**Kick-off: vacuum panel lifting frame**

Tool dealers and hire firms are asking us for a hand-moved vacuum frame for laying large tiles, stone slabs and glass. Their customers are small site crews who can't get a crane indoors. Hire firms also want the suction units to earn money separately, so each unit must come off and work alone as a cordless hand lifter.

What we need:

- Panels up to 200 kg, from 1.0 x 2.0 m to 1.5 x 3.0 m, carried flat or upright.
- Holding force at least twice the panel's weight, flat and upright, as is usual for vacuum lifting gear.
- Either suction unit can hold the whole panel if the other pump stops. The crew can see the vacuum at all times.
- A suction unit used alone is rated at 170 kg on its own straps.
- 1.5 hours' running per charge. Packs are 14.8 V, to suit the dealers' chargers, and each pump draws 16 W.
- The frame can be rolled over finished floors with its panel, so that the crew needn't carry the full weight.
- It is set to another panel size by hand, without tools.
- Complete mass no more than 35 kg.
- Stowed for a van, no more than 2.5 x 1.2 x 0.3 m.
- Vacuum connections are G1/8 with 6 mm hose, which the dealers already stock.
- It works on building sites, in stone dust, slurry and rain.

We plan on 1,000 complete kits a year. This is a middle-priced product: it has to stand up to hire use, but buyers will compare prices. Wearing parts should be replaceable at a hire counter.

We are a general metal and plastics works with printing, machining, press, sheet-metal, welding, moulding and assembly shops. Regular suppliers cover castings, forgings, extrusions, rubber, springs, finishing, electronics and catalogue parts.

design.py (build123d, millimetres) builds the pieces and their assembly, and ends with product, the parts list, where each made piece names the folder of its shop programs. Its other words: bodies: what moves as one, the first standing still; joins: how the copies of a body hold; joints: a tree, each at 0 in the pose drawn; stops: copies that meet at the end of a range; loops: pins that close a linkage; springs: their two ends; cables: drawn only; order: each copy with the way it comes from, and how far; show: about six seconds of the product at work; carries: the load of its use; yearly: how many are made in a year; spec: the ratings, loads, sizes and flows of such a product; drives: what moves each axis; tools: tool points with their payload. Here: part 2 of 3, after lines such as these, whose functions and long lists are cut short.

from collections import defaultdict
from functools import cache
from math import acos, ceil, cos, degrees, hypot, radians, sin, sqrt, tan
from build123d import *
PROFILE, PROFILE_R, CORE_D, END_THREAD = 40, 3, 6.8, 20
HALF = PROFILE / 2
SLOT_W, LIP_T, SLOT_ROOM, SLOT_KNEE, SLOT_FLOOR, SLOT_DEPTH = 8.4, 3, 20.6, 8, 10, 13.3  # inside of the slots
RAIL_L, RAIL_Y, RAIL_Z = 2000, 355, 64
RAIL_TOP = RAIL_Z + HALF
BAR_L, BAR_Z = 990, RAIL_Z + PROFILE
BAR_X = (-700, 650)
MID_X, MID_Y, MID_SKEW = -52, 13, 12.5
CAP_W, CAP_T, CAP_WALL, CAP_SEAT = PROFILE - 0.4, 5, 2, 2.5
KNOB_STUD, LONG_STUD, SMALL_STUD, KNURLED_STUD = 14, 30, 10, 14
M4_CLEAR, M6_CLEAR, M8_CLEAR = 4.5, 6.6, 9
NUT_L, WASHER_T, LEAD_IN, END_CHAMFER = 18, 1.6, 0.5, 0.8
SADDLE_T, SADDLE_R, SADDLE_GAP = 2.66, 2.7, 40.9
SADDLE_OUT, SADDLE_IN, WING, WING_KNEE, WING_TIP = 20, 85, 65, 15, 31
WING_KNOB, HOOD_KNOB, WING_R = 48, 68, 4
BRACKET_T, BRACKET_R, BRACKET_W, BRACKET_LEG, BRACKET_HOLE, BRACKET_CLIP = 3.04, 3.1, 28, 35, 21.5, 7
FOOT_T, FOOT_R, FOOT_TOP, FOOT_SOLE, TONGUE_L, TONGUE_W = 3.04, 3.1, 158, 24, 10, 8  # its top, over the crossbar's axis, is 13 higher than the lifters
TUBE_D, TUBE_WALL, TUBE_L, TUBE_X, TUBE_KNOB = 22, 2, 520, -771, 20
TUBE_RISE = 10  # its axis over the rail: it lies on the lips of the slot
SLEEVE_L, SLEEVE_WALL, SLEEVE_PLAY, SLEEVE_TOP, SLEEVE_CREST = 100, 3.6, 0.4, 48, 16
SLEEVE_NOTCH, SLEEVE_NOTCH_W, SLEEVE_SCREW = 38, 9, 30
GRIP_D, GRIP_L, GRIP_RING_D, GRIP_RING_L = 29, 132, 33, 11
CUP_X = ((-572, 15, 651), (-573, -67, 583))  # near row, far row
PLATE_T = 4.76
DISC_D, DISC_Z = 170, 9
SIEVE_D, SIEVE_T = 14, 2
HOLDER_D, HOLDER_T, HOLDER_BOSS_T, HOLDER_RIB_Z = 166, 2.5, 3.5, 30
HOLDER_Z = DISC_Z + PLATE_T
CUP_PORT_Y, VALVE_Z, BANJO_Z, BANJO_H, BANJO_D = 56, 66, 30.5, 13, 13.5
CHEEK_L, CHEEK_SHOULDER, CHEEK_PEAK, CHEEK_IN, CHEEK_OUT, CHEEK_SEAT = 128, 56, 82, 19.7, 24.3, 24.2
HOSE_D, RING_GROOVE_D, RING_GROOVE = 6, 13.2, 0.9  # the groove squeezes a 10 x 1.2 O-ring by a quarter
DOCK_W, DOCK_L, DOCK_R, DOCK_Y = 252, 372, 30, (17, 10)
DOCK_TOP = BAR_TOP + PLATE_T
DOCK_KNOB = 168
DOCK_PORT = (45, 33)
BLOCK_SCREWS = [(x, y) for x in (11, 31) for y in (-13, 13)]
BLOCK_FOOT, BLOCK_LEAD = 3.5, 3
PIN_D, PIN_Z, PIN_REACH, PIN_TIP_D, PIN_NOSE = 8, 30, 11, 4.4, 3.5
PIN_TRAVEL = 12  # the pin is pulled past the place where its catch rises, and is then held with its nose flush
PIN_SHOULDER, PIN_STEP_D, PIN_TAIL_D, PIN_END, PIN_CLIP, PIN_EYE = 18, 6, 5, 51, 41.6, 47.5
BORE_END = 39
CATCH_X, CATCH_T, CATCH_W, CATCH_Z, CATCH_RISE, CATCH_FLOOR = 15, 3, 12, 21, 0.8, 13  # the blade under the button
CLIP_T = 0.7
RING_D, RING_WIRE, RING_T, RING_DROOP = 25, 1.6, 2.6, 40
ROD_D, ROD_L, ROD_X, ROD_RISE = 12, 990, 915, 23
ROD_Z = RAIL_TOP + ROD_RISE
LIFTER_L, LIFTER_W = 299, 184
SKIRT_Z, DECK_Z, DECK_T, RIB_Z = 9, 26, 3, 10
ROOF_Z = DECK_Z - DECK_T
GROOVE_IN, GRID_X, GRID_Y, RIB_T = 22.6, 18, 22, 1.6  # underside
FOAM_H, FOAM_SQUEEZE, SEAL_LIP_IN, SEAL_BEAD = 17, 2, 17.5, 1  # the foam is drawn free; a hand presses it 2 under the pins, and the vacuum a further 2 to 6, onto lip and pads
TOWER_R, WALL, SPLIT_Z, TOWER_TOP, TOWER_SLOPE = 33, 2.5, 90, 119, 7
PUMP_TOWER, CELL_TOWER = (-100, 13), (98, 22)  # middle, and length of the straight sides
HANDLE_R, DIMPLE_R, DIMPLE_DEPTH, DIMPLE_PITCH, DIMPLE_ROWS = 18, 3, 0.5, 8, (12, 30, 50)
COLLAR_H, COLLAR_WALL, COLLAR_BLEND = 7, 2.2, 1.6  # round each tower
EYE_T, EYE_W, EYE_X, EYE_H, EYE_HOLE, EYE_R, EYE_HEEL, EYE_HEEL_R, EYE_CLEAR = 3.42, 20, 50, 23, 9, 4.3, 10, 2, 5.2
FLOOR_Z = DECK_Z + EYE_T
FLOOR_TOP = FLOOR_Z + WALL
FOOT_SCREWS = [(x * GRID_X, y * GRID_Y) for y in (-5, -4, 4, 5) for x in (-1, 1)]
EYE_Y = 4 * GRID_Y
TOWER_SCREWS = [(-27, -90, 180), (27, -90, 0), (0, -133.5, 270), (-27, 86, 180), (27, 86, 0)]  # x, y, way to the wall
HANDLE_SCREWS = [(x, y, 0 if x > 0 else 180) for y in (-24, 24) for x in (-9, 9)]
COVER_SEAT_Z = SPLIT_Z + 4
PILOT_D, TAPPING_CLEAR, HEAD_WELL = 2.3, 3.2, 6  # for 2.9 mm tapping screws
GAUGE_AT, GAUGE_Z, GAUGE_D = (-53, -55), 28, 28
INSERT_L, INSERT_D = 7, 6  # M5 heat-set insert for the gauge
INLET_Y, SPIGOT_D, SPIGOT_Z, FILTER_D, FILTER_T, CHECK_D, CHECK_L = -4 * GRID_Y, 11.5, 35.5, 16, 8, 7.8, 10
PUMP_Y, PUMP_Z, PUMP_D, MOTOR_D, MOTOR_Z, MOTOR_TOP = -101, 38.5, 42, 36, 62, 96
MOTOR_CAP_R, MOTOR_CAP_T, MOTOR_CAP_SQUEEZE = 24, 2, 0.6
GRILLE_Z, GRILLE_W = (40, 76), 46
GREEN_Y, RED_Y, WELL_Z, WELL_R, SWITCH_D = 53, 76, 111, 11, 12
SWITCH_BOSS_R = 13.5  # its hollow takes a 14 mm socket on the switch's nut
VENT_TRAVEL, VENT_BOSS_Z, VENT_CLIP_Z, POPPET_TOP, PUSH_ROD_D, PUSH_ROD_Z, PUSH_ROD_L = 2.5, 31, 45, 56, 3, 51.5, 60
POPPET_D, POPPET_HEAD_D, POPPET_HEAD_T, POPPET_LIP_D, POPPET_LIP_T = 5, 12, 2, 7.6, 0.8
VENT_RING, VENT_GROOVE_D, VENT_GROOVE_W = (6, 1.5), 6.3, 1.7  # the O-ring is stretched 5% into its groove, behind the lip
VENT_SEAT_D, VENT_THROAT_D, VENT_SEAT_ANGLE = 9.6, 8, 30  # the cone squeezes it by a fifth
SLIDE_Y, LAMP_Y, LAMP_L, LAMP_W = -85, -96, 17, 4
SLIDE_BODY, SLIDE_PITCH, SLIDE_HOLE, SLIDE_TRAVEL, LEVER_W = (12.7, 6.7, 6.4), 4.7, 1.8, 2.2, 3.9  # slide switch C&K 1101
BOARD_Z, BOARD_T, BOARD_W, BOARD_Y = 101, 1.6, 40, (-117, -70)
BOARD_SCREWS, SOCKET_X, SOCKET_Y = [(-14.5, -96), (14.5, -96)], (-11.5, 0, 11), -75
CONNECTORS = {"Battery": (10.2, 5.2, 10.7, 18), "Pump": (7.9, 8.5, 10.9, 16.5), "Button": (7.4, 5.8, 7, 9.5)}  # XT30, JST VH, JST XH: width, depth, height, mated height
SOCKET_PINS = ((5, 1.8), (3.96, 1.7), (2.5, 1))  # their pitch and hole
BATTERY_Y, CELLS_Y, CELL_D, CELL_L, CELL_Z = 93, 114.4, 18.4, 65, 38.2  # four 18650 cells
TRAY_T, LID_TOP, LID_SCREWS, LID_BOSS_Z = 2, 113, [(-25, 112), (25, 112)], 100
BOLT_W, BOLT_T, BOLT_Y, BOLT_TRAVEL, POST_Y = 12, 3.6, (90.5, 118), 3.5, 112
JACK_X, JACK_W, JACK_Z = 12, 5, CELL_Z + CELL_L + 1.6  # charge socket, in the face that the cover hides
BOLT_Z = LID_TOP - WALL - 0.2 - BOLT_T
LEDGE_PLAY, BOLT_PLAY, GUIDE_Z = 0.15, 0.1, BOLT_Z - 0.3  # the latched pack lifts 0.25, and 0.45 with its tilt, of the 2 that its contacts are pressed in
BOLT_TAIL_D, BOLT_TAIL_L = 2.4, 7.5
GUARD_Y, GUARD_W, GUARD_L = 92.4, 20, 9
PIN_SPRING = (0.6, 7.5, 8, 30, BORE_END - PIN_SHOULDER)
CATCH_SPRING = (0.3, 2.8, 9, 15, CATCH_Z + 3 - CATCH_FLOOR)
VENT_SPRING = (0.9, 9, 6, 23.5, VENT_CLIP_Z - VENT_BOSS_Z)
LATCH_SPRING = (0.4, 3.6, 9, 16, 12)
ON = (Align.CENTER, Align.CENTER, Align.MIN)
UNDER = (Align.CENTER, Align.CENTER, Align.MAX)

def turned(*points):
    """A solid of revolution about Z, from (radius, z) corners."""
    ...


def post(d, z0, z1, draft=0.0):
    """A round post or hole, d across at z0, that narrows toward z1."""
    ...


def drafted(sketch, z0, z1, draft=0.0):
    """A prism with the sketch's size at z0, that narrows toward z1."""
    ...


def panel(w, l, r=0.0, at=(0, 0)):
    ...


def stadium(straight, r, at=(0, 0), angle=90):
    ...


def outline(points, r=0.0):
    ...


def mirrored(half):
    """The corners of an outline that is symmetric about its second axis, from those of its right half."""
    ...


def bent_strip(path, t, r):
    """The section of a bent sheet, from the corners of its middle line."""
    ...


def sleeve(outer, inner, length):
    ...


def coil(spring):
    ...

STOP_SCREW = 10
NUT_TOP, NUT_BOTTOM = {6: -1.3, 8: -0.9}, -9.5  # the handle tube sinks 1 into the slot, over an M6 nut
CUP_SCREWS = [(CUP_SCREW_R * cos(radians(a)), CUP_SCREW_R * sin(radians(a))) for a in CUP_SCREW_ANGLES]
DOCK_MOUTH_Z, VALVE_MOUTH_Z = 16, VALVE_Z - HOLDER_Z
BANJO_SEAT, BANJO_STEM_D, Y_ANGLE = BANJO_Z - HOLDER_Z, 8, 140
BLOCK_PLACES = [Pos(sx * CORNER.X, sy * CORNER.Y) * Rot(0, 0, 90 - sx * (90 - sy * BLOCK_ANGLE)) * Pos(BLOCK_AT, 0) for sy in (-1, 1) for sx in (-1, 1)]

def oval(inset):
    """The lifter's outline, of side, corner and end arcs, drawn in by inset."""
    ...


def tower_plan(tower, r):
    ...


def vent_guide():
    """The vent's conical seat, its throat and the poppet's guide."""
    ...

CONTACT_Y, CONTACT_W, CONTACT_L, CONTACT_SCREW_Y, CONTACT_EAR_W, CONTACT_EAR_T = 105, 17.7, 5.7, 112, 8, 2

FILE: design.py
def base_wells():
    """What is cored into the base from above."""
    with BuildPart() as wells:
        with Locations(*FOOT_SCREWS):
            add(post(3.5, FLOOR_Z, RIB_Z + 2.5, 0.5))
        with Locations(GAUGE_AT):
            add(post(INSERT_D - 0.05, GAUGE_Z, GAUGE_Z - INSERT_L - 1, 0.5))
            add(post(3, GAUGE_Z, RIB_Z + 8, 0.5))
            add(Pos(0, 0, GAUGE_Z - RING_GROOVE) * sleeve(RING_GROOVE_D, 9.8, RING_GROOVE))
        with Locations((0, CONTACT_SCREW_Y)):
            add(post(PILOT_D + 0.1, DECK_Z, DECK_Z - 8.5, 0.5))
        with Locations((0, INLET_Y)):
            add(post(CHECK_D + 0.3, SPIGOT_Z, SPIGOT_Z - CHECK_L, 0.5))
    return wells.part


def make_lifter_base():
    with BuildPart() as grid:
        for i in range(-2, 3):
            add(drafted(panel(RIB_T + 0.4, LIFTER_L, 0, (i * GRID_X, 0)), ROOF_Z, RIB_Z, 1))
        for j in range(-5, 6):
            add(drafted(panel(LIFTER_W if abs(j) < 5 else 2 * GRID_X, RIB_T + 0.4, 0, (0, j * GRID_Y)), ROOF_Z, RIB_Z, 1))
        add(drafted(panel(2 * GRID_X - 8, GRID_Y - RIB_T - 0.6, 0, (0, 3.5 * GRID_Y)), RIB_Z, ROOF_Z, 1), mode=Mode.SUBTRACT)  # room for the vent poppet
        add(drafted(oval(GROOVE_IN + 1.5), RIB_Z, ROOF_Z), mode=Mode.INTERSECT)
    with BuildPart() as inner_wall:
        add(drafted(oval(GROOVE_IN), ROOF_Z, RIB_Z, 1))
        add(drafted(oval(GROOVE_IN + WALL), RIB_Z, ROOF_Z, 1), mode=Mode.SUBTRACT)
    with BuildPart() as collars:
        for tower in (PUMP_TOWER, CELL_TOWER):
            add(drafted(tower_plan(tower, TOWER_R + COLLAR_WALL), DECK_Z, DECK_Z + COLLAR_H, 2))
            add(drafted(tower_plan(tower, TOWER_R + COLLAR_WALL + COLLAR_BLEND), DECK_Z, DECK_Z + 2 * COLLAR_BLEND, 35))
            add(drafted(tower_plan(tower, TOWER_R - 0.5), DECK_Z + COLLAR_H, DECK_Z, 2), mode=Mode.SUBTRACT)
        for y in (-EYE_Y, EYE_Y):
            add(drafted(panel(LIFTER_W, EYE_W + 0.8, 0, (0, y)), DECK_Z + COLLAR_H, DECK_Z, 2), mode=Mode.SUBTRACT)
    with BuildPart() as base:
        add(drafted(oval(0), SKIRT_Z, DECK_Z, 2))
        fillet(base.edges().group_by(Axis.Z)[-1], 3)
        add(drafted(oval(DECK_T), SKIRT_Z, ROOF_Z, 2), mode=Mode.SUBTRACT)
        add([inner_wall.part, grid.part, collars.part])
        with Locations(*FOOT_SCREWS):
            add(post(8.4, ROOF_Z, RIB_Z, 1))
        with Locations(*[(x, y) for x, y in FOOT_SCREWS if abs(y) > EYE_Y]):
            add(post(8.4, DECK_Z, FLOOR_Z, 2))
        with Locations((0, CONTACT_SCREW_Y)):
            add(post(6.4, ROOF_Z, DECK_Z - 11, 1))
        with Locations(GAUGE_AT):
            add(post(11, ROOF_Z, RIB_Z + 8, 1))
            add(post(16, DECK_Z, GAUGE_Z, 2))
        with Locations((0, INLET_Y)):  # filter socket, and the spigot that holds the check valve
            add(post(FILTER_D + 4.4, ROOF_Z, RIB_Z, 1))
            add(post(SPIGOT_D + 0.15, DECK_Z, SPIGOT_Z, 0.5))
            add(turned((0, RIB_Z), (FILTER_D / 2 + 0.06, RIB_Z), (FILTER_D / 2 - 0.06, ROOF_Z), (2.5, ROOF_Z), (2.5, DECK_Z), (0, DECK_Z)), mode=Mode.SUBTRACT)
        with Locations((0, RED_Y)):  # the vent poppet's guide, slotted for the air
            add(post(VENT_THROAT_D + 4, DECK_Z, VENT_BOSS_Z, 1))
            add(vent_guide(), mode=Mode.SUBTRACT)
            add(drafted(panel(VENT_THROAT_D + 6, 2.6), VENT_BOSS_Z, DECK_Z, 1), mode=Mode.SUBTRACT)
        add(base_wells(), mode=Mode.SUBTRACT)
    return base.part


def make_seal_carrier():
    """The red ring: a back that is pressed into the base's groove, and a lip inside the foam."""
    with BuildPart() as ring:
        add(drafted(oval(DECK_T - 0.5), FOAM_H, ROOF_Z, 2))
        add(drafted(oval(SEAL_LIP_IN), FOAM_H, 2, 1))
        add(drafted(oval(GROOVE_IN + 0.8), 2, ROOF_Z), mode=Mode.SUBTRACT)
        add(drafted(oval(11) - oval(14), ROOF_Z, ROOF_Z + SEAL_BEAD))  # a bead that seals on the groove's floor
    return ring.part


def foam_opening():
    return drafted(oval(SEAL_LIP_IN + 1), FOAM_H, -FOAM_SQUEEZE, 1)  # tight round the red lip


def make_seal_foam():
    with BuildPart() as ring:
        add(drafted(oval(DECK_T - 0.6), FOAM_H, -FOAM_SQUEEZE, 2))
        add(foam_opening(), mode=Mode.SUBTRACT)
    return ring.part


def make_friction_pad():
    w, l = GRID_X - RIB_T, GRID_Y - RIB_T
    with BuildPart() as pad:
        add(drafted(panel(w + 0.7, l + 0.7, 1.5), RIB_Z, RIB_Z + 6, 1))
        add(drafted(panel(w + 2, l + 2, 2), RIB_Z, RIB_Z - 4, 5))
        add(drafted(panel(w - 7, l - 7, 1.5), RIB_Z + 6, RIB_Z, 2), mode=Mode.SUBTRACT)
    return pad.part


def make_filter_pad():
    with BuildPart() as pad:
        Cylinder(FILTER_D / 2, FILTER_T, align=ON)
    return pad.part


def make_filter_ring():
    r = FILTER_D / 2 + 0.3
    with BuildPart() as ring:
        add(turned((r - 2.5, 0), (r, 0), (r - 0.04, 3.2), (r - 0.8, 4), (r - 2.4, 4)))
    return ring.part


def make_check_valve():
    with BuildPart() as valve:
        add(turned((2, 0), (CHECK_D / 2 - 0.4, 0), (CHECK_D / 2, 0.5), (CHECK_D / 2, CHECK_L), (2, CHECK_L)))
        add(Pos(0, 0, CHECK_L / 2 - 1) * sleeve(CHECK_D, 5.6, 2), mode=Mode.SUBTRACT)  # for its O-ring
    return valve.part


M3_DRILL, POPPET_TAP_Z, POPPET_DRILL_Z = 2.5, PUSH_ROD_Z - 1, PUSH_ROD_Z - 2.5


def poppet_profile():
    stem, lip = POPPET_D / 2, ROOF_Z + VENT_GROOVE_W + POPPET_LIP_T
    return [(0, ROOF_Z - POPPET_HEAD_T), (POPPET_HEAD_D / 2, ROOF_Z - POPPET_HEAD_T), (POPPET_HEAD_D / 2, ROOF_Z), (POPPET_LIP_D / 2, ROOF_Z), (POPPET_LIP_D / 2, lip - 0.4), (POPPET_LIP_D / 2 - 0.4, lip), (stem, lip),
            (stem, POPPET_TOP - 0.3), (stem - 0.3, POPPET_TOP), (0, POPPET_TOP)]


def make_vent_poppet():
    with BuildPart() as poppet:
        add(turned(*poppet_profile()))
        add(Pos(0, 0, ROOF_Z) * sleeve(POPPET_HEAD_D, VENT_GROOVE_D, VENT_GROOVE_W), mode=Mode.SUBTRACT)  # for the O-ring
        add(Pos(0, 0, VENT_CLIP_Z) * sleeve(POPPET_HEAD_D, 4, CLIP_T + 0.05), mode=Mode.SUBTRACT)  # DIN 6799
        add(post(PUSH_ROD_D, POPPET_TOP, POPPET_TAP_Z), mode=Mode.SUBTRACT)  # M3 for the push rod
        add(turned((0, POPPET_TOP), (M3_DRILL / 2, POPPET_TOP), (M3_DRILL / 2, POPPET_DRILL_Z), (0, POPPET_DRILL_Z - 0.3 * M3_DRILL)), mode=Mode.SUBTRACT)
    return poppet.part


def make_vent_spring():
    return coil(VENT_SPRING)


def make_push_rod():
    with BuildPart() as rod:
        Cylinder(PUSH_ROD_D / 2, PUSH_ROD_L, align=UNDER)  # M3 studding
    return rod.part


RED_HEAD_Z = WELL_Z + VENT_TRAVEL
RED_FOOT_Z, RED_THREAD, RED_CORE = PUSH_ROD_Z + PUSH_ROD_L - 7.5, 8.3, 10


def red_button_moulding():
    with BuildPart() as button:
        add(post(11, RED_HEAD_Z, RED_HEAD_Z + 3.6, 3))
        fillet(button.edges().sort_by(Axis.Z)[-1], 2.5)
        add(post(7.4, RED_HEAD_Z, RED_FOOT_Z, 0.5))
        add(post(M3_DRILL - 0.1, RED_FOOT_Z, RED_FOOT_Z + RED_CORE), mode=Mode.SUBTRACT)
    return button.part


def make_red_button():
    """Screwed onto the push rod, which sets its stroke."""
    with BuildPart() as button:
        add(red_button_moulding())
        add(post(PUSH_ROD_D, RED_FOOT_Z, RED_FOOT_Z + RED_THREAD), mode=Mode.SUBTRACT)  # M3
    return button.part


def make_anchor_eye():
    """The foot reaches under the tower, and its screw goes through it."""
    with BuildPart() as eye:
        extrude(Plane.XZ * bent_strip([(EYE_HEEL, EYE_T / 2), (EYE_X - EYE_T / 2, EYE_T / 2), (EYE_X - EYE_T / 2, EYE_H)], EYE_T, EYE_R), amount=EYE_W / 2, both=True)
        with BuildSketch(Plane.YZ):
            SlotOverall(2 * EYE_H, EYE_W, rotation=90)
            with Locations((0, EYE_H - EYE_W / 2)):
                Circle(EYE_HOLE / 2, mode=Mode.SUBTRACT)
        extrude(amount=EYE_X, mode=Mode.INTERSECT)
        fillet(eye.edges().filter_by(Axis.Z).group_by(Axis.X)[0], EYE_HEEL_R)
        with Locations((GRID_X, 0)):
            Hole(EYE_CLEAR / 2)
    return eye.part


def make_gauge_insert():
    return turned((2.5, 0), (INSERT_D / 2, 0), (INSERT_D / 2, -INSERT_L), (2.5, -INSERT_L))


def make_gauge_case():
    r = GAUGE_D / 2
    with BuildPart() as case:
        add(turned((1, -6), (2.5, -6), (2.5, 0), (r - 6, 0), (r - 6, 3), (r, 4), (r, 18), (r - 1, 19), (r - 3, 19), (r - 3, 16.5), (0, 16.5), (0, 2), (1, 2)))
        with Locations((0, 0, 5)), PolarLocations(r + 0.3, 16):
            Cylinder(1, 14, align=ON, mode=Mode.SUBTRACT)
    return case.part


def make_gauge_dial():
    r = GAUGE_D / 2 - 3
    with BuildPart() as dial:
        add(post(2 * r, 16.5, 17.5))
        add(post(1, 16.5, 17.5), mode=Mode.SUBTRACT)
        with Locations((0, 0, 17.5)), PolarLocations(r - 2.2, 11, start_angle=-45, angular_range=270, endpoint=True):
            Box(2.5, 0.5, 0.6, mode=Mode.SUBTRACT)
    return dial.part


def make_gauge_hand():
    with BuildPart() as hand:
        with BuildSketch(Plane.XY.offset(17.5)):
            Polygon((-2.5, -0.8), (8, -0.2), (8, 0.2), (-2.5, 0.8), align=None, rotation=-45)
            Circle(1.4)
        extrude(amount=0.5)
        add(post(1, 16.6, 17.5))
    return hand.part


def make_gauge_glass():
    return post(GAUGE_D - 5.96, 18.2, 19)


# ======================================================================== lifter: housing and cover
def roof_plane(tower, below=0.0):
    """The top of a tower falls away from the handle."""
    way = 1 if tower[0] > 0 else -1
    return Plane((0, tower[0] - way * (tower[1] / 2 + TOWER_R), TOWER_TOP - below), x_dir=(1, 0, 0), z_dir=(0, way * sin(radians(TOWER_SLOPE)), cos(radians(TOWER_SLOPE))))


@cache
def shell(upper, inset):
    """Both towers and the handle, above or below the seam, drawn in by inset."""
    with BuildPart() as skin:
        for tower in (PUMP_TOWER, CELL_TOWER):
            with BuildPart() as one:
                add(drafted(tower_plan(tower, TOWER_R - inset), SPLIT_Z, TOWER_TOP + 1 if upper else FLOOR_Z + inset, 1))
                if upper:
                    split(bisect_by=roof_plane(tower, inset), keep=Keep.BOTTOM)
                    if not inset:
                        fillet(one.faces().sort_by(Axis.Z)[-1].edges(), 2)
        with BuildSketch(Plane.XZ):
            with Locations((0, SPLIT_Z)):
                Circle(HANDLE_R - inset)
                Rectangle(2 * HANDLE_R, HANDLE_R, align=(Align.CENTER, Align.MIN if upper else Align.MAX), mode=Mode.INTERSECT)
        extrude(amount=RED_Y, both=True)
        if not inset:
            fillet([e for e in skin.edges() if e.geom_type == GeomType.BSPLINE and abs(e.center().Y) < RED_Y and abs(e.center().Z - SPLIT_Z) < HANDLE_R + 0.5], 2.5)
    return skin.part


def toward_wall(x, y, way, r):
    """The plan of a screw boss that runs out into the wall."""
    return stadium(8, r, (x + 4 * cos(radians(way)), y + 4 * sin(radians(way))), way)


def grille(reach):
    """The sunk panel and the air slots in the pump tower's end, carried out to y = -reach."""
    low, high = GRILLE_Z
    with BuildPart() as cuts:
        with BuildSketch(Plane.XZ.offset(-PUMP_TOWER[0])):
            with Locations((0, (low + high) / 2)):
                RectangleRounded(GRILLE_W, high - low, 3)
        extrude(amount=reach + PUMP_TOWER[0])
        add(drafted(tower_plan(PUMP_TOWER, TOWER_R - 0.7), SPLIT_Z, FLOOR_Z, 1), mode=Mode.SUBTRACT)
        with BuildSketch(Plane.XZ.offset(-PUMP_TOWER[0] + 24)):
            with Locations((0, (low + high) / 2)), GridLocations(25, 4, 2, 8):
                Rectangle(12, 1.6)
        extrude(amount=reach + PUMP_TOWER[0] - 24)
    return cuts.part


def housing_cores():
    """What is cored into the housing from below."""
    with BuildPart() as cores:
        with Locations(*[(x, y) for x, y, _ in TOWER_SCREWS]):
            add(post(5.6, FLOOR_Z, SPLIT_Z - 14, 0.5))
    return cores.part


def contact_plan(grown):
    """The contact block with the ear for its screw."""
    with BuildSketch() as plan:
        add(panel(CONTACT_W + 2 * grown, CONTACT_L + 2 * grown, 0, (0, CONTACT_Y)))
        add(stadium(CONTACT_SCREW_Y - CONTACT_Y - 2, CONTACT_EAR_W / 2 + grown, (0, (CONTACT_Y + 2 + CONTACT_SCREW_Y) / 2)))
    return plan.sketch


def make_lifter_housing():
    with BuildPart() as inside:
        for x, y, way in TOWER_SCREWS:
            add(drafted(toward_wall(x, y, way, 4.5), FLOOR_TOP, SPLIT_Z, 0.5))
        for x, y, way in HANDLE_SCREWS:
            add(post(7, SPLIT_Z - HANDLE_R, SPLIT_Z, 0.5).moved(Pos(x, y)))
            add(drafted(panel(HANDLE_R - abs(x), 1.8, 0, ((x + HANDLE_R * cos(radians(way))) / 2, y)), SPLIT_Z - HANDLE_R, SPLIT_Z, 0.5))
        with Locations((0, CELLS_Y + 4)), GridLocations(2 * (CELL_D + 2.05 + 7), 0, 2, 1):  # ribs that guide the battery
            add(drafted(panel(14, 2.4), FLOOR_TOP, SPLIT_Z, 0.5))
        add(drafted(panel(2.4, 14, 0, (0, CELLS_Y + CELL_D + 2.05 + 7)), FLOOR_TOP, SPLIT_Z, 0.5))
        add(drafted(panel(GUARD_W, 2.4, 0, (0, GUARD_Y)), FLOOR_TOP, SPLIT_Z - 2, 0.5))  # a wall with two ribs keeps the battery off the vent's push rod
        with Locations((0, GUARD_Y + 1.2 - GUARD_L / 2)), GridLocations(GUARD_W - 2.4, 0, 2, 1):
            add(drafted(panel(2.4, GUARD_L), FLOOR_TOP, SPLIT_Z - 2, 0.5))
        add(shell(False, WALL / 2), mode=Mode.INTERSECT)
    with BuildPart() as housing:
        add(shell(False, 0))
        add(shell(False, WALL), mode=Mode.SUBTRACT)
        add(inside.part)
        with Locations(*[(x, y) for x, y, _ in TOWER_SCREWS + HANDLE_SCREWS]):
            add(post(5.2, SPLIT_Z, SPLIT_Z + 1.5, 5))  # pilots for the cover
            add(post(PILOT_D + 0.1, SPLIT_Z + 1.5, SPLIT_Z - 11.5, 0.5), mode=Mode.SUBTRACT)
        add(housing_cores(), mode=Mode.SUBTRACT)
        add(grille(LIFTER_L / 2), mode=Mode.SUBTRACT)
        with BuildSketch(Plane.XY.offset(FLOOR_Z)):
            with Locations(*FOOT_SCREWS):
                Circle(M4_CLEAR / 2)
            with Locations((0, INLET_Y), (0, RED_Y)):
                Circle(6.5)
            add(contact_plan(0.3))
        extrude(amount=WALL, mode=Mode.SUBTRACT)
    return housing.part


def button_well(grown=0.0):
    return drafted(stadium(RED_Y - GREEN_Y, WELL_R + 0.3 + grown, (0, (RED_Y + GREEN_Y) / 2)), TOWER_TOP + 1, WELL_Z - grown, 2)


def cover_wells():
    """What is cored into the cover from above."""
    with BuildPart() as wells:
        with Locations(*[(x, y) for x, y, _ in TOWER_SCREWS + HANDLE_SCREWS]):
            add(post(HEAD_WELL + 0.3, TOWER_TOP + 1, COVER_SEAT_Z, 0.5))
        add(button_well())
    return wells.part


def battery_side(way):
    """The joint between cover and battery lid; each leans away from it."""
    return Plane((0, BATTERY_Y + 0.15 * way, SPLIT_Z), x_dir=(1, 0, 0), z_dir=(0, cos(radians(1)), -way * sin(radians(1))))


@cache
def cover_room(inset):
    with BuildPart() as room:
        add(shell(True, inset))
        with Locations((0, GREEN_Y)):
            add(post(2 * (SWITCH_BOSS_R - inset), SPLIT_Z, WELL_Z - inset, 1))
        add(button_well(inset), mode=Mode.SUBTRACT)
    return room.part


def dimple_places():
    """Rows along the top of the handle, clear of the screws' wells."""
    r = HANDLE_R + DIMPLE_R - DIMPLE_DEPTH
    rows = [(s * sin(radians(angle)), n * DIMPLE_PITCH, cos(radians(angle))) for angle in DIMPLE_ROWS for s in (-1, 1) for n in range(-4, 5)]
    return [Pos(r * u, y, SPLIT_Z + r * w) * Rot(90, 0, 0) * Rot(0, 0, 90) for u, y, w in rows if all(hypot(HANDLE_R * u - x0, y - y0) > 4 for x0, y0, _ in HANDLE_SCREWS)]


def make_lifter_cover():
    board_top = BOARD_Z + BOARD_T
    with BuildPart() as inside:
        for x, y, way in TOWER_SCREWS:
            add(drafted(toward_wall(x, y, way, 4.8), TOWER_TOP, SPLIT_Z, 0.5))
        for x, y, way in HANDLE_SCREWS:
            add(drafted(toward_wall(x, y, way, 4.8), TOWER_TOP, SPLIT_Z, 0.5))
        with Locations(*BOARD_SCREWS):
            add(post(6.4, TOWER_TOP, board_top, 0.5))
        with Locations((0, PUMP_Y)), PolarLocations(0, 3, start_angle=185, angular_range=170, endpoint=True):  # stepped ribs that hold the motor's cap down and in the middle
            add(drafted(panel(14, 2.2, 0, (MOTOR_CAP_R - 3.2 + 7, 0)), TOWER_TOP, MOTOR_TOP + MOTOR_CAP_T - MOTOR_CAP_SQUEEZE, 0.6))
            add(drafted(panel(12, 2.2, 0, (MOTOR_CAP_R - 0.2 + 6, 0)), TOWER_TOP, SPLIT_Z + 2, 0.6))
        add(drafted(panel(BOLT_W + 6, 8, 0, (0, BATTERY_Y - 1)), TOWER_TOP, BOLT_Z + BOLT_T + LEDGE_PLAY, 1))  # the latch catches under it
        add(shell(True, WALL / 2), mode=Mode.INTERSECT)
    with BuildPart() as cover:
        add(shell(True, 0))
        with Locations((0, GREEN_Y)):
            add(post(2 * SWITCH_BOSS_R, SPLIT_Z, WELL_Z, 1))
        add(cover_room(WALL), mode=Mode.SUBTRACT)
        add(inside.part)
        add(cover_wells(), mode=Mode.SUBTRACT)
        split(bisect_by=battery_side(-1), keep=Keep.BOTTOM)
        with Locations(*dimple_places()):
            Sphere(DIMPLE_R, mode=Mode.SUBTRACT)
        with Locations(*[(x, y) for x, y, _ in TOWER_SCREWS + HANDLE_SCREWS]):
            add(turned((0, SPLIT_Z), (2.75, SPLIT_Z), (2.6, SPLIT_Z + 1.7), (TAPPING_CLEAR / 2, SPLIT_Z + 1.7), (TAPPING_CLEAR / 2, COVER_SEAT_Z), (0, COVER_SEAT_Z)), mode=Mode.SUBTRACT)
        with Locations(*BOARD_SCREWS):
            add(post(PILOT_D + 0.1, board_top, board_top + 9, 0.5), mode=Mode.SUBTRACT)
        with BuildSketch(Plane.XY.offset(WELL_Z - WALL)):
            with Locations((0, GREEN_Y)):
                Circle(SWITCH_D / 2 + 0.15)
            with Locations((0, RED_Y)):
                Circle(4)
            with Locations((0, SLIDE_Y)):
                RectangleRounded(LEVER_W + SLIDE_TRAVEL + 1, LEVER_W + 1, 0.5)
            with Locations((0, LAMP_Y)):
                SlotOverall(LAMP_L, LAMP_W)
        extrude(amount=12, mode=Mode.SUBTRACT)
    return cover.part


def lamp_room():
    return drafted(panel(LAMP_L - 1, 2 * LAMP_W, 0, (0, LAMP_Y)), BOARD_Z + BOARD_T, BOARD_Z + BOARD_T + 2, 2)


def make_light_guide():
    """It stands on the board, bridges the four charge lamps, and is shut in by its shoulders under the cover."""
    with BuildPart() as guide:
        add(drafted(panel(LAMP_L + 4, LAMP_W + 0.4, 0.5, (0, LAMP_Y)), BOARD_Z + BOARD_T, TOWER_TOP, 0.6))
        split(bisect_by=roof_plane(PUMP_TOWER, WALL + 0.3), keep=Keep.BOTTOM)
        add(drafted(stadium(LAMP_L - LAMP_W, LAMP_W / 2 - 0.12, (0, LAMP_Y), 0), WELL_Z - 1, TOWER_TOP, 0.6))
        split(bisect_by=roof_plane(PUMP_TOWER), keep=Keep.BOTTOM)
        add(lamp_room(), mode=Mode.SUBTRACT)
    return guide.part


def make_start_switch():
    with BuildPart() as switch:
        add(turned((0, -13), (5.5, -13), (5.5, -7), (SWITCH_D / 2, -7), (SWITCH_D / 2, 0), (10, 0), (10, 1), (4, 1), (4, -5), (0, -5)))
        with Locations((0, 0, -13)), GridLocations(5, 0, 2, 1):
            Box(0.8, 2.8, 3, align=UNDER)
    return switch.part


def make_switch_nut():
    with BuildPart() as nut:
        with BuildSketch():
            RegularPolygon(7, 6, major_radius=False)
            Circle(SWITCH_D / 2, mode=Mode.SUBTRACT)
        extrude(amount=2)
    return nut.part


GREEN_TRAVEL = 1.5


def make_green_button():
    with BuildPart() as button:
        add(post(19, 1 + GREEN_TRAVEL, 7))
        fillet(button.edges().sort_by(Axis.Z)[-1], 3.5)
        add(post(7.9, 1 + GREEN_TRAVEL, -3))
    return button.part


# ======================================================================== lifter: pump and electrics
def make_pump_cradle():
    r, floor = PUMP_D / 2, SPIGOT_Z
    with BuildPart() as cradle:
        with Locations((0, PUMP_Y)):
            add(turned((0, floor), (r + 2.5, floor), (r + 2.5, PUMP_Z + 12), (r + 0.6, PUMP_Z + 12), (r - 0.5, PUMP_Z + 11), (r - 0.5, PUMP_Z), (0, PUMP_Z)))
        with Locations((0, INLET_Y)):
            add(post(17, floor, FLOOR_TOP, 2))
            add(post(SPIGOT_D - 0.3, FLOOR_TOP, floor), mode=Mode.SUBTRACT)
            add(post(5.75, floor, PUMP_Z), mode=Mode.SUBTRACT)
        with Locations((-8, PUMP_Y - 16), (8, PUMP_Y - 16)):
            add(post(7, floor, FLOOR_TOP, 5))
        with Locations((0, PUMP_Y - 7)):
            add(post(8, floor, PUMP_Z), mode=Mode.SUBTRACT)  # exhaust
    return cradle.part


def make_motor_cap():
    """A sleeve on the motor, with a thick lip over its rim that leaves the leads' side open."""
    grip, top, low = MOTOR_D / 2 - 0.4, MOTOR_TOP + MOTOR_CAP_T, SPLIT_Z - 4
    with BuildPart() as cap:
        with Locations((0, PUMP_Y)):
            add(turned((grip, SPLIT_Z + 2), (MOTOR_CAP_R, SPLIT_Z + 2), (MOTOR_CAP_R - 0.1, top - 0.8), (MOTOR_CAP_R - 0.9, top), (grip - 2, top), (grip - 2, MOTOR_TOP), (grip, MOTOR_TOP)))
            with Locations((0, 4, low)):
                Box(2 * MOTOR_CAP_R, MOTOR_CAP_R, top - low, align=(Align.CENTER, Align.MIN, Align.MIN), mode=Mode.SUBTRACT)
            add(turned((grip + 0.8, low), (grip + 2.4, low), (grip + 2.5, SPLIT_Z + 2), (grip, SPLIT_Z + 2), (grip, low + 1.5)))
    return cap.part


CRANK_Z = PUMP_Z + 13


def make_pump_head():
    r = PUMP_D / 2
    with BuildPart() as head:
        with Locations((0, PUMP_Y)):
            add(turned((0, PUMP_Z), (r - 0.5, PUMP_Z), (r, PUMP_Z + 0.5), (r, MOTOR_Z - 4), (MOTOR_D / 2, MOTOR_Z), (r - 5, MOTOR_Z), (r - 5, CRANK_Z), (0, CRANK_Z)))
        with Locations((0, PUMP_Y, CRANK_Z + 4)):
            Box(PUMP_D, 10, 5, mode=Mode.SUBTRACT)  # breathing windows
        with Locations((0, INLET_Y), (0, PUMP_Y - 7)):
            add(post(6, PUMP_Z, SPIGOT_Z + 0.2))
            add(post(4, SPIGOT_Z, PUMP_Z + 7), mode=Mode.SUBTRACT)
        with Locations((0, (INLET_Y + PUMP_Y - 7) / 2, PUMP_Z + 8)):
            Box(14, 26, 4, mode=Mode.SUBTRACT)  # diaphragm chamber
    return head.part


def make_pump_motor():
    with BuildPart() as motor:
        with Locations((0, PUMP_Y)):
            add(turned((1.62, MOTOR_Z), (MOTOR_D / 2, MOTOR_Z), (MOTOR_D / 2, MOTOR_TOP - 1), (MOTOR_D / 2 - 1, MOTOR_TOP), (5, MOTOR_TOP), (5, MOTOR_TOP + 1), (0, MOTOR_TOP + 1), (0, MOTOR_TOP - 2), (1.62, MOTOR_TOP - 2),
                       (1.62, MOTOR_TOP - 5), (12, MOTOR_TOP - 5), (12, MOTOR_Z + 4), (1.62, MOTOR_Z + 4)))
        with Locations((0, PUMP_Y, MOTOR_TOP)), GridLocations(26, 0, 2, 1):
            Box(2.8, 4, 1.6, align=ON)  # solder tags
    return motor.part


def make_pump_rotor():
    with BuildPart() as rotor:
        with Locations((0, PUMP_Y)):
            add(post(3.17, MOTOR_Z - 3, MOTOR_TOP - 2.05))
            add(post(23, MOTOR_Z + 4.05, MOTOR_TOP - 6))
        with Locations((0, PUMP_Y + 2.5)):
            add(post(18, CRANK_Z + 3, MOTOR_Z - 3))  # eccentric
    return rotor.part


def board_plan():
    with BuildSketch() as plan:
        add(outline(mirrored([(BOARD_W / 2, BOARD_Y[0]), (BOARD_W / 2, BOARD_Y[1] - 4), (BOARD_W / 2 - 4, BOARD_Y[1])]), 2))
    return plan.sketch


def make_board():
    with BuildPart() as board:
        extrude(board_plan(), amount=BOARD_T)
        with Locations(*BOARD_SCREWS):
            Hole(TAPPING_CLEAR / 2)
        with Locations((0, SLIDE_Y)), GridLocations(SLIDE_PITCH, 0, 3, 1):
            Hole(SLIDE_HOLE / 2)  # the main switch's pins
        for x, (pitch, d) in zip(SOCKET_X, SOCKET_PINS):
            with Locations((x, SOCKET_Y)), GridLocations(pitch, 0, 2, 1):
                Hole(d / 2)
    return board.part


def socket(name):
    """A two-pole header with a key way; it hangs under the board."""
    w, l, h, _ = CONNECTORS[name]
    with BuildPart() as header:
        Box(w, l, h, align=UNDER)
        with Locations((0, 0, -2)):
            Box(w - 1.6, l - 1.6, h, align=UNDER, mode=Mode.SUBTRACT)
        with Locations((0, l / 2 - 0.4, -2)):
            Box(2, 1, h, align=UNDER, mode=Mode.SUBTRACT)
    return header.part


def plug(name):
    w, l, h, mated = CONNECTORS[name]
    with BuildPart() as housing:
        with Locations((0, 0, -2)):
            Box(w - 1.6, l - 1.6, mated - 2, align=UNDER)
        with Locations((0, l / 2 - 0.5, -2.5)):
            Box(1.8, 0.7, h - 2, align=UNDER)
    return housing.part


def make_main_switch():
    with BuildPart() as switch:
        Box(*SLIDE_BODY, align=ON)
        with Locations((0, 0, 1)):
            Box(LEVER_W + SLIDE_TRAVEL, LEVER_W + 0.1, SLIDE_BODY[2], align=ON, mode=Mode.SUBTRACT)
    return switch.part


def make_switch_lever():
    with BuildPart() as lever:
        with Locations((SLIDE_TRAVEL / 2, 0, 1)):
            Box(LEVER_W, LEVER_W, 14, align=ON)
    return lever.part


# ======================================================================== lifter: battery
CELL_PLACES = [(x * CELL_D / 2, CELLS_Y + y * CELL_D / 2) for x in (-1, 1) for y in (-1, 1)]
CASE_Z, CASE_WALL = CELL_Z - 2.6, 1.6
TRAY_TOP = SPLIT_Z + TRAY_T


def case_plan(grown):
    return panel(2 * CELL_D + 1.4 + 2 * grown, 2 * CELL_D + 1.4 + 2 * grown, CELL_D / 2 + 0.7 + grown, (0, CELLS_Y))

def make_battery_case():
    """A cup for the cells, under a tray that lies on the tower's rim."""
    with BuildPart() as case:
        add(drafted(tower_plan(CELL_TOWER, TOWER_R), SPLIT_Z, TRAY_TOP, 1))
        split(bisect_by=battery_side(1), keep=Keep.TOP)
        add(drafted(case_plan(CASE_WALL), SPLIT_Z, CASE_Z, 0.5))
        with Locations(*LID_SCREWS):
            add(post(6.6, TRAY_TOP, LID_BOSS_Z, 1))
            add(post(PILOT_D + 0.1, LID_BOSS_Z, TRAY_TOP, 0.5), mode=Mode.SUBTRACT)
        add(drafted(panel(BOLT_W, 1.8, 0, (0, BATTERY_Y + 1.15)), TRAY_TOP, BOLT_Z - BOLT_PLAY, 0.5))  # the bolt slides on it
        add(drafted(panel(JACK_W, 1.8, 0, (JACK_X, BATTERY_Y + 1.15)), TRAY_TOP, JACK_Z, 0.5))  # it shuts the lid's notch under the charge socket
        add(drafted(case_plan(0), TRAY_TOP, CASE_Z + CASE_WALL, 0.5), mode=Mode.SUBTRACT)
        add(drafted(panel(CONTACT_W - 1.7, CONTACT_L + 0.3, 0, (0, CONTACT_Y)), CASE_Z, CASE_Z + CASE_WALL), mode=Mode.SUBTRACT)
    return case.part


def lid_room(inset):
    with BuildPart() as room:
        add(drafted(tower_plan(CELL_TOWER, TOWER_R - inset), TRAY_TOP, LID_TOP - inset, 1))
        split(bisect_by=battery_side(1).offset(0.7 * inset), keep=Keep.TOP)
    return room.part


def lid_wells():
    with BuildPart() as wells:
        with Locations(*LID_SCREWS):
            add(post(HEAD_WELL, LID_TOP, LID_BOSS_Z + 2.5, 0.5))
    return wells.part


def make_battery_lid():
    ceiling, spring_end = LID_TOP - WALL, BOLT_Y[1] + LATCH_SPRING[4]
    with BuildPart() as inside:
        for x, y in LID_SCREWS:
            add(drafted(toward_wall(x, y, 0 if x > 0 else 180, 4.5), ceiling, LID_BOSS_Z, 0.5))
        add(drafted(panel(BOLT_W + 4, spring_end - 100 + 2, 0, (0, (spring_end + 102) / 2)), ceiling, GUIDE_Z, 1))
        add(drafted(panel(BOLT_W + 0.4, BOLT_Y[1] + BOLT_TRAVEL - 98, 0, (0, (BOLT_Y[1] + BOLT_TRAVEL + 98) / 2)), GUIDE_Z, ceiling, 1), mode=Mode.SUBTRACT)
        add(drafted(panel(4.2, 20, 0, (0, spring_end - 10)), GUIDE_Z, ceiling, 1), mode=Mode.SUBTRACT)
        add(lid_room(WALL / 2), mode=Mode.INTERSECT)
    with BuildPart() as lid:
        add(lid_room(0))
        fillet([e for e in lid.edges().group_by(Axis.Z)[-1] if e.center().Y > BATTERY_Y + 2], 3)
        add(lid_room(WALL), mode=Mode.SUBTRACT)
        add(inside.part)
        add(lid_wells(), mode=Mode.SUBTRACT)
        add(drafted(panel(BOLT_W + 0.8, 6, 0, (0, BATTERY_Y + 1)), TRAY_TOP, ceiling, 0.6), mode=Mode.SUBTRACT)
        add(drafted(panel(JACK_W + 0.8, 6, 0, (JACK_X, BATTERY_Y + 1)), TRAY_TOP, JACK_Z + JACK_W + 0.3, 0.6), mode=Mode.SUBTRACT)
        with BuildSketch(Plane.XY.offset(LID_BOSS_Z)):
            with Locations(*LID_SCREWS):
                Circle(TAPPING_CLEAR / 2)
        extrude(amount=2.5, mode=Mode.SUBTRACT)
        add(drafted(panel(8.4, 4 + BOLT_TRAVEL, 0, (0, POST_Y + BOLT_TRAVEL / 2)), ceiling, LID_TOP), mode=Mode.SUBTRACT)
    return lid.part


SLIDER_Y, SLIDER_W, SLIDER_H, SLIDER_Z = (104, 134), 30, 7.5, LID_TOP + 0.1


def slider_room():
    return drafted(panel(SLIDER_W - 5, 13, 2, (0, SLIDER_Y[0] + 11)), SLIDER_Z, SLIDER_Z + 3.5, 3)


def make_latch_slider():
    """A ribbed wedge for the thumb, on a post that goes through the lid into the bolt."""
    y0, y1 = SLIDER_Y
    foot = SLIDER_Z
    wedge = [(y0, foot), (y1, foot), (y1, foot + 2.5), (y0 + 9, foot + SLIDER_H), (y0 + 6, foot + SLIDER_H), (y0, foot + 3)]
    with BuildPart() as slider:
        extrude(Plane.YZ * outline(wedge), amount=SLIDER_W / 2, both=True)
        with BuildSketch(Plane.YZ):
            with Locations(*[(y0 + 11 + 3 * i, foot + SLIDER_H - (2 + 3 * i) * (SLIDER_H - 2.5) / (y1 - y0 - 9) - 0.3) for i in range(6)]):
                Circle(0.8)
        extrude(amount=SLIDER_W / 2 - 4, both=True)
        add(drafted(panel(SLIDER_W, y1 - y0, 5, (0, (y0 + y1) / 2)), foot, foot + SLIDER_H + 1, 4), mode=Mode.INTERSECT)
        add(slider_room(), mode=Mode.SUBTRACT)
        add(drafted(panel(8.1, 4.1, 0, (0, POST_Y)), foot + 4, BOLT_Z, 0.5))
    return slider.part


def bolt_socket():
    return drafted(panel(7.94, 3.94, 0, (0, POST_Y)), BOLT_Z + BOLT_T, BOLT_Z, 0.5)


def make_latch_bolt():
    y0, y1 = BOLT_Y
    top = BOLT_Z + BOLT_T
    with BuildPart() as bolt:
        add(drafted(panel(BOLT_W, y1 - y0, 0.6, (0, (y0 + y1) / 2)), top, BOLT_Z, 1))
        with BuildSketch(Plane.YZ):
            Polygon((y0, top - 0.6), (y0, BOLT_Z), (y0 + 3, BOLT_Z), align=None)  # lead-in
        extrude(amount=BOLT_W, both=True, mode=Mode.SUBTRACT)
        add(bolt_socket(), mode=Mode.SUBTRACT)
        add(Pos(0, y1, BOLT_Z + BOLT_T / 2) * Rot(-90, 0, 0) * post(BOLT_TAIL_D, -0.5, BOLT_TAIL_L, 1))  # the spring is threaded on this tail
    return bolt.part


def make_latch_spring():
    return coil(LATCH_SPRING)


def make_cells():
    with BuildPart() as cells:
        with Locations(*[(x, y, CELL_Z) for x, y in CELL_PLACES]):
            Cylinder(CELL_D / 2 - 0.05, CELL_L, align=ON)
        with Locations((0, CELLS_Y, CASE_Z + CASE_WALL)):
            add(drafted(panel(2 * CELL_D - 1, 2 * CELL_D - 1, CELL_D / 2), 0, CELL_Z - CASE_Z - CASE_WALL))  # welded tabs and insulator
        with Locations((0, CONTACT_Y, CASE_Z)):
            Box(CONTACT_W - 1.9, CONTACT_L + 0.1, CASE_WALL, align=ON)  # contact plate
    return cells.part


def make_protection_board():
    with BuildPart() as board:
        add(drafted(panel(34, 30, 8, (0, CELLS_Y)), CELL_Z + CELL_L, CELL_Z + CELL_L + 1.6))
        with Locations((0, CELLS_Y, CELL_Z + CELL_L + 1.6)), GridLocations(24, 9, 2, 2):
            Box(6, 5, 1.6, align=ON)
        with Locations((0, CELLS_Y + 1.5, JACK_Z)):
            Box(BOLT_W + 3, 26, GUIDE_Z - JACK_Z, align=ON)  # an insulating pad: the lid's ribs hold the cells down by it, and it shuts the spring's channel
        with Locations((JACK_X, BATTERY_Y + 2.6, JACK_Z + JACK_W / 2)):
            Box(JACK_W, 11, JACK_W, align=(Align.CENTER, Align.MIN, Align.CENTER))
            Cylinder(1.9, 8, rotation=(-90, 0, 0), align=ON, mode=Mode.SUBTRACT)
    return board.part


def make_contact_block():
    """It goes into the tower from above with its leads on, stands on the deck in a window of the floor, and takes one screw."""
    with BuildPart() as block:
        add(drafted(contact_plan(0), DECK_Z, DECK_Z + CONTACT_EAR_T))
        with Locations((0, CONTACT_SCREW_Y)):
            Hole(TAPPING_CLEAR / 2, depth=FLOOR_TOP)
        with Locations((0, CONTACT_Y, DECK_Z)):
            Box(CONTACT_W, CONTACT_L, FLOOR_TOP + 2.4 - DECK_Z, align=ON)
            with GridLocations(9, 0, 2, 1):
                Box(4, 4, CASE_Z - DECK_Z, align=ON)  # sprung contacts, drawn pressed in by 2 of their 3 mm
    return block.part


# ======================================================================== where each copy stands, and how it is joined and fitted
PLACES, BODIES = defaultdict(list), defaultdict(list, frame=[])
JOINS, JOINTS, STOPS, LOOPS, SPRINGS, CABLES, DRIVES = [], [], [], [], [], [], []
X, Y, Z = (1, 0, 0), (0, 1, 0), (0, 0, 1)
BACK_X, BACK_Y, DOWN = (-1, 0, 0), (0, -1, 0), (0, 0, -1)
ALONG = {X: Rot(0, 90, 0), BACK_X: Rot(0, -90, 0), Y: Rot(-90, 0, 0), BACK_Y: Rot(90, 0, 0), Z: Rot(0, 0, 0), DOWN: Rot(180, 0, 0)}  # turns a piece's +Z that way
HERE = Location()
SIDES = ("near", "far")
ENDS = ("left", "right")


def put(piece, body, *places):
    """Adds copies of a piece to a body, and gives their names."""
    PLACES[piece] += places
    names = [f"{piece}-{n + 1}" for n in range(len(PLACES[piece]) - len(places), len(PLACES[piece]))]
    BODIES[body] += names
    return names


def point(at, *xyz):
    return [round(v, 3) for v in (at * Pos(*xyz)).position]


def way(at, direction):
    return [round(v, 5) for v in (Location((0, 0, 0), at.orientation) * Pos(*direction)).position]


def step(copies, direction=Z, travel=60, at=HERE):
    return {"put": copies, "from": way(at, direction), "travel": travel}


def group(name, steps, direction=Z, travel=60, at=HERE):
    return [{"group": name, "steps": steps}, step([f"@{name}"], direction, travel, at)]


def join(kind, first, *others):
    JOINS.extend([a, b, kind] for a in first for other in others for b in other)


def joint(kind, name, on, at, axis, travel=None, stops=(), **more):
    """The joint and the body that it moves have one name; stops are the pairs that meet at the two ends of its travel."""
    JOINTS.append({"name": name, "type": kind, "on": on, "moves": name, "at": point(at, 0, 0, 0), "axis": way(at, axis), **({"range": list(travel)} if travel else {}), **more})
    STOPS.extend({"joint": name, "at": end, "between": pair} for end, pair in zip(travel or (), stops) if pair)


CLAMPS, LOOSE = defaultdict(list), 180  # the knobs and screws on each body, and the turn that frees it


def clamp(piece, on, at, pitch, engaged):
    """A knob or screw on a joint of its own; engaged is how far its tip lies past the thread's mouth."""
    name = f"{on} clamp {len(CLAMPS[on]) + 1}"
    CLAMPS[on].append(name)
    joint("screw", name, on, at, Z, (0, 360 * ceil(engaged / pitch)), pitch=pitch, comes_out=True)
    return put(piece, name, at)


def loosened(*bodies):
    return {name: LOOSE for body in bodies for name in CLAMPS[body]}


def spring(piece, sizes, at, fixed, moving):
    copy = put(piece, fixed, at)
    SPRINGS.append({"copy": copy[0], "from": [fixed, point(at, 0, 0, 0)], "to": [moving, point(at, 0, 0, sizes[4])]})
    return copy


def cable(d, finish, at, *route):
    """route: (body, point, direction) in the coordinates of at."""
    CABLES.append({"d": d, "finish": finish, "through": [[body, point(at, *p), way(at, Vector(direction).normalized())] for body, p, direction in route]})


RAIL_BODY = ("frame", "far rail")
RAIL_AT = [Pos(0, y, RAIL_Z) for y in (-RAIL_Y, RAIL_Y)]
INWARD = (Rot(0, 0, 0), Rot(0, 0, 180))  # turns +Y toward the other rail
RAIL_NUTS = ([], [])


def rail_nut(side, body, size, at):
    """A slot nut in a rail; at has its origin on the rail's face."""
    nut = put(f"Slot nut M{size}", body, at)
    RAIL_NUTS[side].extend(nut)
    return nut


def closed_bar(piece, body, at, length, nuts, stopper, capped=(-1, 1), feet=False):
    """A profile with its slot nuts shut in by end caps, feet, screws or buffers; gives the bar, the caps and the steps."""
    bar = put(piece, body, at)
    steps, caps = [{"put": bar}, step(nuts, X, length + 40, at)], []
    for end, direction in ((-1, BACK_X), (1, X)):
        face = at * Pos(end * length / 2, 0) * ALONG[direction]
        seat = 0
        if feet:
            steps.append(step(put("Foot", body, at * Pos(end * length / 2, 0) * Rot(0, 0, 90 - 90 * end)), Z, 20, face))
            seat = FOOT_T
        elif end in capped:
            caps += put("End cap", body, face)
            steps.append(step(caps[-1:], Z, 20, face))
            seat = CAP_T if stopper == "Buffer" else CAP_SEAT
        steps.append(step(put(stopper, body, face * Pos(0, 0, seat)), Z, 40, face))
    return bar, caps, steps


VALVE_CUPS, BRANCH_CUP = ((0, 0), (1, 2)), (1, 0)  # the last of each row, and the first of the far row
CUP_AT = {(side, n): Pos(x, s * RAIL_Y) * INWARD[side] for side, s in enumerate((-1, 1)) for n, x in enumerate(CUP_X[side])}
SADDLE_AT = {(end, side): Pos(x, s * RAIL_Y, RAIL_TOP) * INWARD[side] for end, x in enumerate(BAR_X) for side, s in enumerate((-1, 1))}
DOCK_AT = [Pos(x, y, DOCK_TOP) * Rot(0, 0, 180 * end) for end, (x, y) in enumerate(zip(BAR_X, DOCK_Y))]
MID_AT = Pos(MID_X, MID_Y, RAIL_TOP) * Rot(0, 0, MID_SKEW)
ROD_AT = Pos(ROD_X, 0, ROD_Z)
BAR_OUT = BAR_L / 2 - RAIL_Y - HALF - 1  # a crossbar slides until its foot is 1 short of the saddle
BAR_NUTS, PINS, NAMED = ([], [], []), ([], []), {}  # NAMED: copies that joints and loads refer to


def banjo_at(side, n, angle):
    """The lower banjo points to 180 degrees."""
    return CUP_AT[side, n] * Pos(0, CUP_PORT_Y, BANJO_Z + BANJO_H * (0.5 if angle == 180 else 1.5)) * Rot(0, 0, angle)


def fit_cup(side, n):
    """Gives the steps that build a cup, and those that clamp it to its rail."""
    at, body = CUP_AT[side, n], f"{SIDES[side]} cup {n + 1}"
    port = at * Pos(0, CUP_PORT_Y, HOLDER_Z)
    pad, disc, holder = put("Cup pad", body, at), put("Cup disc", body, at * Pos(0, 0, DISC_Z)), put("Cup holder", body, at)
    sieve = put("Cup filter", body, at * Pos(0, CUP_PORT_Y, DISC_Z - SIEVE_T))
    screws = put("Screw M4x8", body, *[at * Pos(u, v, HOLDER_Z + HOLDER_BOSS_T) for u, v in CUP_SCREWS])  # with threadlocker
    ring = put("Port O-ring", body, port * Pos(0, 0, RING_GROOVE / 2))
    if (side, n) in VALVE_CUPS:
        kind = ("Cup", "Link")[side]
        tee = put(f"{kind} valve", body, port) + put(f"{kind} valve handle", f"{SIDES[side]} valve", port * Rot(0, 0, 0 if side else -90))
        joint("hinge", f"{SIDES[side]} valve", body, port * Pos(0, 0, VALVE_MOUTH_Z), Z, (-90, 0), holds_by=tee)
    else:
        upper = Y_ANGLE if (side, n) == BRANCH_CUP else 0
        tee = put("Banjo bolt", body, port) + put("Lower banjo", body, banjo_at(side, n, 180)) + put("Upper banjo", body, banjo_at(side, n, upper))
    join("glue", pad, disc)  # bonded
    join("press", sieve, pad)
    knurled, nuts, clamping = [], [], []
    for direction in (Y, BACK_Y):
        axis = at * Pos(0, 0, RAIL_Z) * ALONG[direction]
        nuts += rail_nut(side, body, 8, axis * Pos(0, 0, HALF))
        knurled += clamp("Knurled screw", body, axis * Pos(0, 0, CHEEK_SEAT), 1.25, KNURLED_STUD + HALF - CHEEK_SEAT + NUT_TOP[8])
        clamping.append({"put": knurled[-1:], "path": [[(KNURLED_STUD + 0.8) * v for v in way(axis, Z)], [0, 0, 50]]})
    NAMED["cup", side, n] = (pad, holder, nuts)
    return group(body, [{"put": pad}, step(sieve, DOWN, 20), step(disc), step(holder, Z, 30), step(screws, Z, 70), step(ring, Z, 30), step(tee, Z, 30)]), clamping


def fit_saddle(end, side):
    at, body = SADDLE_AT[end, side], f"{ENDS[end]} {SIDES[side]} saddle"
    wings = [at * Pos(u, 0) for u in (-WING_KNOB, WING_KNOB)]
    hood = at * Pos(0, HOOD_KNOB, PROFILE) * Rot(0, 0, 90)
    saddle = put("Saddle", body, at)
    knobs = [knob for face in (*wings, hood) for knob in clamp("Star knob", body, face * Pos(0, 0, SADDLE_T), 1, KNOB_STUD - SADDLE_T + NUT_TOP[6])]
    for face in wings:
        rail_nut(side, body, 6, face)
    nut = put("Slot nut M6", body, hood)
    BAR_NUTS[end].extend(nut)
    NAMED["saddle", end, side], NAMED["hood nut", end, side] = saddle, nut
    return [step(saddle), step(knobs, Z, 30)]


def fit_lock(end, n):
    """A block with its spring pin, and the catch that holds the pin back."""
    at, body = DOCK_AT[end] * BLOCK_PLACES[n], f"{ENDS[end]} dock"
    name, button = f"{ENDS[end]} pin {n + 1}", f"{ENDS[end]} catch {n + 1}"
    axis = at * Pos(0, 0, PIN_Z) * ALONG[X]
    block, pin, clip = put("Lock block", body, at), put("Lock pin", name, axis), put("E-clip", name, axis * Pos(0, 0, PIN_CLIP))
    ring = put("Pull ring", name, at * Pos(PIN_EYE, 0, PIN_Z) * Rot(0, RING_DROOP, 0) * Pos(RING_D / 2 - RING_WIRE / 2 - 0.15, 0))
    catch = put("Catch", button, at * Pos(CATCH_X, 0))
    pin_spring = spring("Pin spring", PIN_SPRING, at * Pos(BORE_END, 0, PIN_Z) * ALONG[BACK_X], body, name)
    catch_spring = spring("Catch spring", CATCH_SPRING, at * Pos(CATCH_X, 0, CATCH_FLOOR), body, button)
    screws = put("Block screw M4x8", body, *[at * Pos(u, v, BLOCK_FOOT) for u, v in BLOCK_SCREWS])  # with threadlocker
    join("linked", ring, pin)
    joint("slide", name, body, at * Pos(0, 0, PIN_Z), X, (0, PIN_TRAVEL), (clip + block, pin + block))
    joint("slide", button, body, at * Pos(CATCH_X, 0, PIN_Z), Z, (-0.5, CATCH_RISE), (catch + block, catch + pin), after={name: PIN_TRAVEL})
    PINS[end].append((name, pin + clip + ring, at))
    steps = [{"put": block}, step(catch_spring, Z, 40), step(catch, Z, 30), step(pin_spring, BACK_X, 50, at), step(pin, BACK_X, 60, at), step(clip, Z, 15), {"put": ring, "in_place": "opened"}]
    return [*group(f"{ENDS[end]} lock {n + 1}", steps, Z, 20), step(screws, Z, 50)]


def fit_dock(end):
    at, body = DOCK_AT[end], f"{ENDS[end]} dock"
    port = at * Pos(*DOCK_PORT, -PLATE_T) * Rot(0, 180, 0)
    plate, ring = put("Dock plate", body, at * Pos(0, 0, -PLATE_T)), put("Port O-ring", body, port * Pos(0, 0, RING_GROOVE / 2))
    fitted = put("Dock tee" if end else "Dock elbow", body, port)
    holes = [at * Pos(0, v) * Rot(0, 0, 90) for v in (-DOCK_KNOB, DOCK_KNOB)]
    BAR_NUTS[end].extend(put("Slot nut M6", body, *[hole * Pos(0, 0, -PLATE_T) for hole in holes]))
    NAMED["dock", end] = plate
    locks = [one for n in range(len(BLOCK_PLACES)) for one in fit_lock(end, n)]
    knobs = [knob for hole in holes for knob in clamp("Star knob", body, hole, 1, KNOB_STUD - PLATE_T + NUT_TOP[6])]
    return [*group(body, [{"put": plate}, step(ring, DOWN, 20), step(fitted, DOWN, 20), *locks]), step(knobs, Z, 30)]


def fit_bracket(side, hand):
    """One of the four that hold the middle crossbar askew; the hole in its foot lies over the rail's slot."""
    body = f"{SIDES[side]} brackets"
    along = (RAIL_AT[side].position.Y - MID_Y - hand * (HALF + BRACKET_HOLE) * sin(radians(MID_SKEW))) / cos(radians(MID_SKEW))
    at = MID_AT * Pos(hand * HALF, along) * Rot(0, 0, 90 - 90 * hand)
    upright = at * Pos(0, 0, HALF) * ALONG[X]
    bracket = put("Angle bracket", body, at)
    screws = [screw for face in (at * Pos(BRACKET_HOLE, 0), upright) for screw in clamp("Screw M8x12", body, face * Pos(0, 0, BRACKET_T), 1.25, 12 - BRACKET_T + NUT_TOP[8])]
    nuts = rail_nut(side, body, 8, Pos(point(at, BRACKET_HOLE, 0, 0))) + put("Slot nut M8", body, upright * Rot(0, 0, 90))
    BAR_NUTS[2].append(nuts[1])
    NAMED["bracket", side, hand] = nuts
    return [step(bracket), step(screws[:1], Z, 30), step(screws[1:], Z, 20, upright)]


def fit_crossbar(n):
    body = f"{(*ENDS, 'middle')[n]} crossbar"
    at = Pos(BAR_X[n], 0, BAR_Z) if n < 2 else MID_AT * Pos(0, 0, HALF)
    # In the top slot of an outer bar, a nut that a set screw locks stops each saddle before the bar leaves its rail
    faces = [at * Pos(0, s * (RAIL_Y - HOOD_KNOB + NUT_L + BAR_OUT), HALF) * Rot(0, 0, 90) for s in (-1, 1) if n < 2]
    stops = put("Slot nut M6", body, *faces)
    bar, caps, steps = closed_bar("Crossbar", body, at * Rot(0, 0, 90), BAR_L, BAR_NUTS[n] + stops, "Screw M8x16", feet=n < 2)
    if stops:
        steps.append(step(put("Set screw", body, *[face * Pos(0, 0, STOP_SCREW - SLOT_DEPTH) for face in faces]), Z, 20))
    NAMED["bar", n] = (bar, stops)
    return group(body, steps)


HANDLE_IN, HANDLE_OUT = 151.3, TUBE_X - TUBE_KNOB - (SLEEVE_L - RAIL_L / 2) - 6.4  # until the grip's ring meets the buffer, and the knob's hub the holder
PLUG_GAP = BAR_X[0] - WING - TUBE_X - 3.5  # from the tube's plug to the saddle


def fit_handle(side):
    """Gives the steps for the holder, and those for the tube."""
    body, rail = f"{SIDES[side]} handle", RAIL_BODY[side]
    at, axis = RAIL_AT[side] * Pos((SLEEVE_L - RAIL_L) / 2, 0), RAIL_AT[side] * Pos(TUBE_X, 0, HALF + TUBE_RISE)
    under = [at * Pos(u, 0, -HALF) * ALONG[DOWN] for u in (-SLEEVE_SCREW, SLEEVE_SCREW)]
    holder, screws = put("Handle holder", rail, at), put("Screw M6x12", rail, *[face * Pos(0, 0, SLEEVE_WALL) for face in under])
    for face in under:
        rail_nut(side, rail, 6, face)
    rail_nut(side, body, 6, axis * Pos(-TUBE_KNOB, 0, -TUBE_RISE))
    grip_at = axis * Pos(-TUBE_L, 0) * ALONG[X]
    tube, plug, grip = put("Handle tube", body, axis), put("Tube plug", body, axis * ALONG[X]), put("Grip", body, grip_at)
    rings = put("Grip ring", body, *[grip_at * Pos(0, 0, z) * Rot(0, 0, turn) for z, turn in ((0, 0), (GRIP_L - GRIP_RING_L, 135))])
    knob = clamp("Long star knob", body, axis * Pos(-TUBE_KNOB, 0, TUBE_D / 2), 1, LONG_STUD - TUBE_D / 2 - TUBE_RISE + NUT_TOP[6])
    crown = HALF + TUBE_RISE + TUBE_D / 2
    small = clamp("Small star knob", rail, at * Pos(0, 0, crown + SMALL_STUD), 1, SLEEVE_TOP - crown)
    join("press", plug, tube)
    join("press", grip, tube)
    joint("slide", body, rail, axis * Pos(-TUBE_L / 3, 0), BACK_X, (-HANDLE_IN, HANDLE_OUT), (None, knob + holder), holds_by=small + tube,
          after=loosened(body, rail) | {"left near saddle": 200})
    NAMED["handle", side] = (holder, plug, grip)
    gripped = group(body, [{"put": tube}, step(plug, X, 20), step(grip + rings, BACK_X, GRIP_L + 10)], BACK_X, 260)
    return [step(holder, BACK_X, SLEEVE_L + 20), step(screws, DOWN, 20)], [*gripped, step(knob + small, Z, 45)]
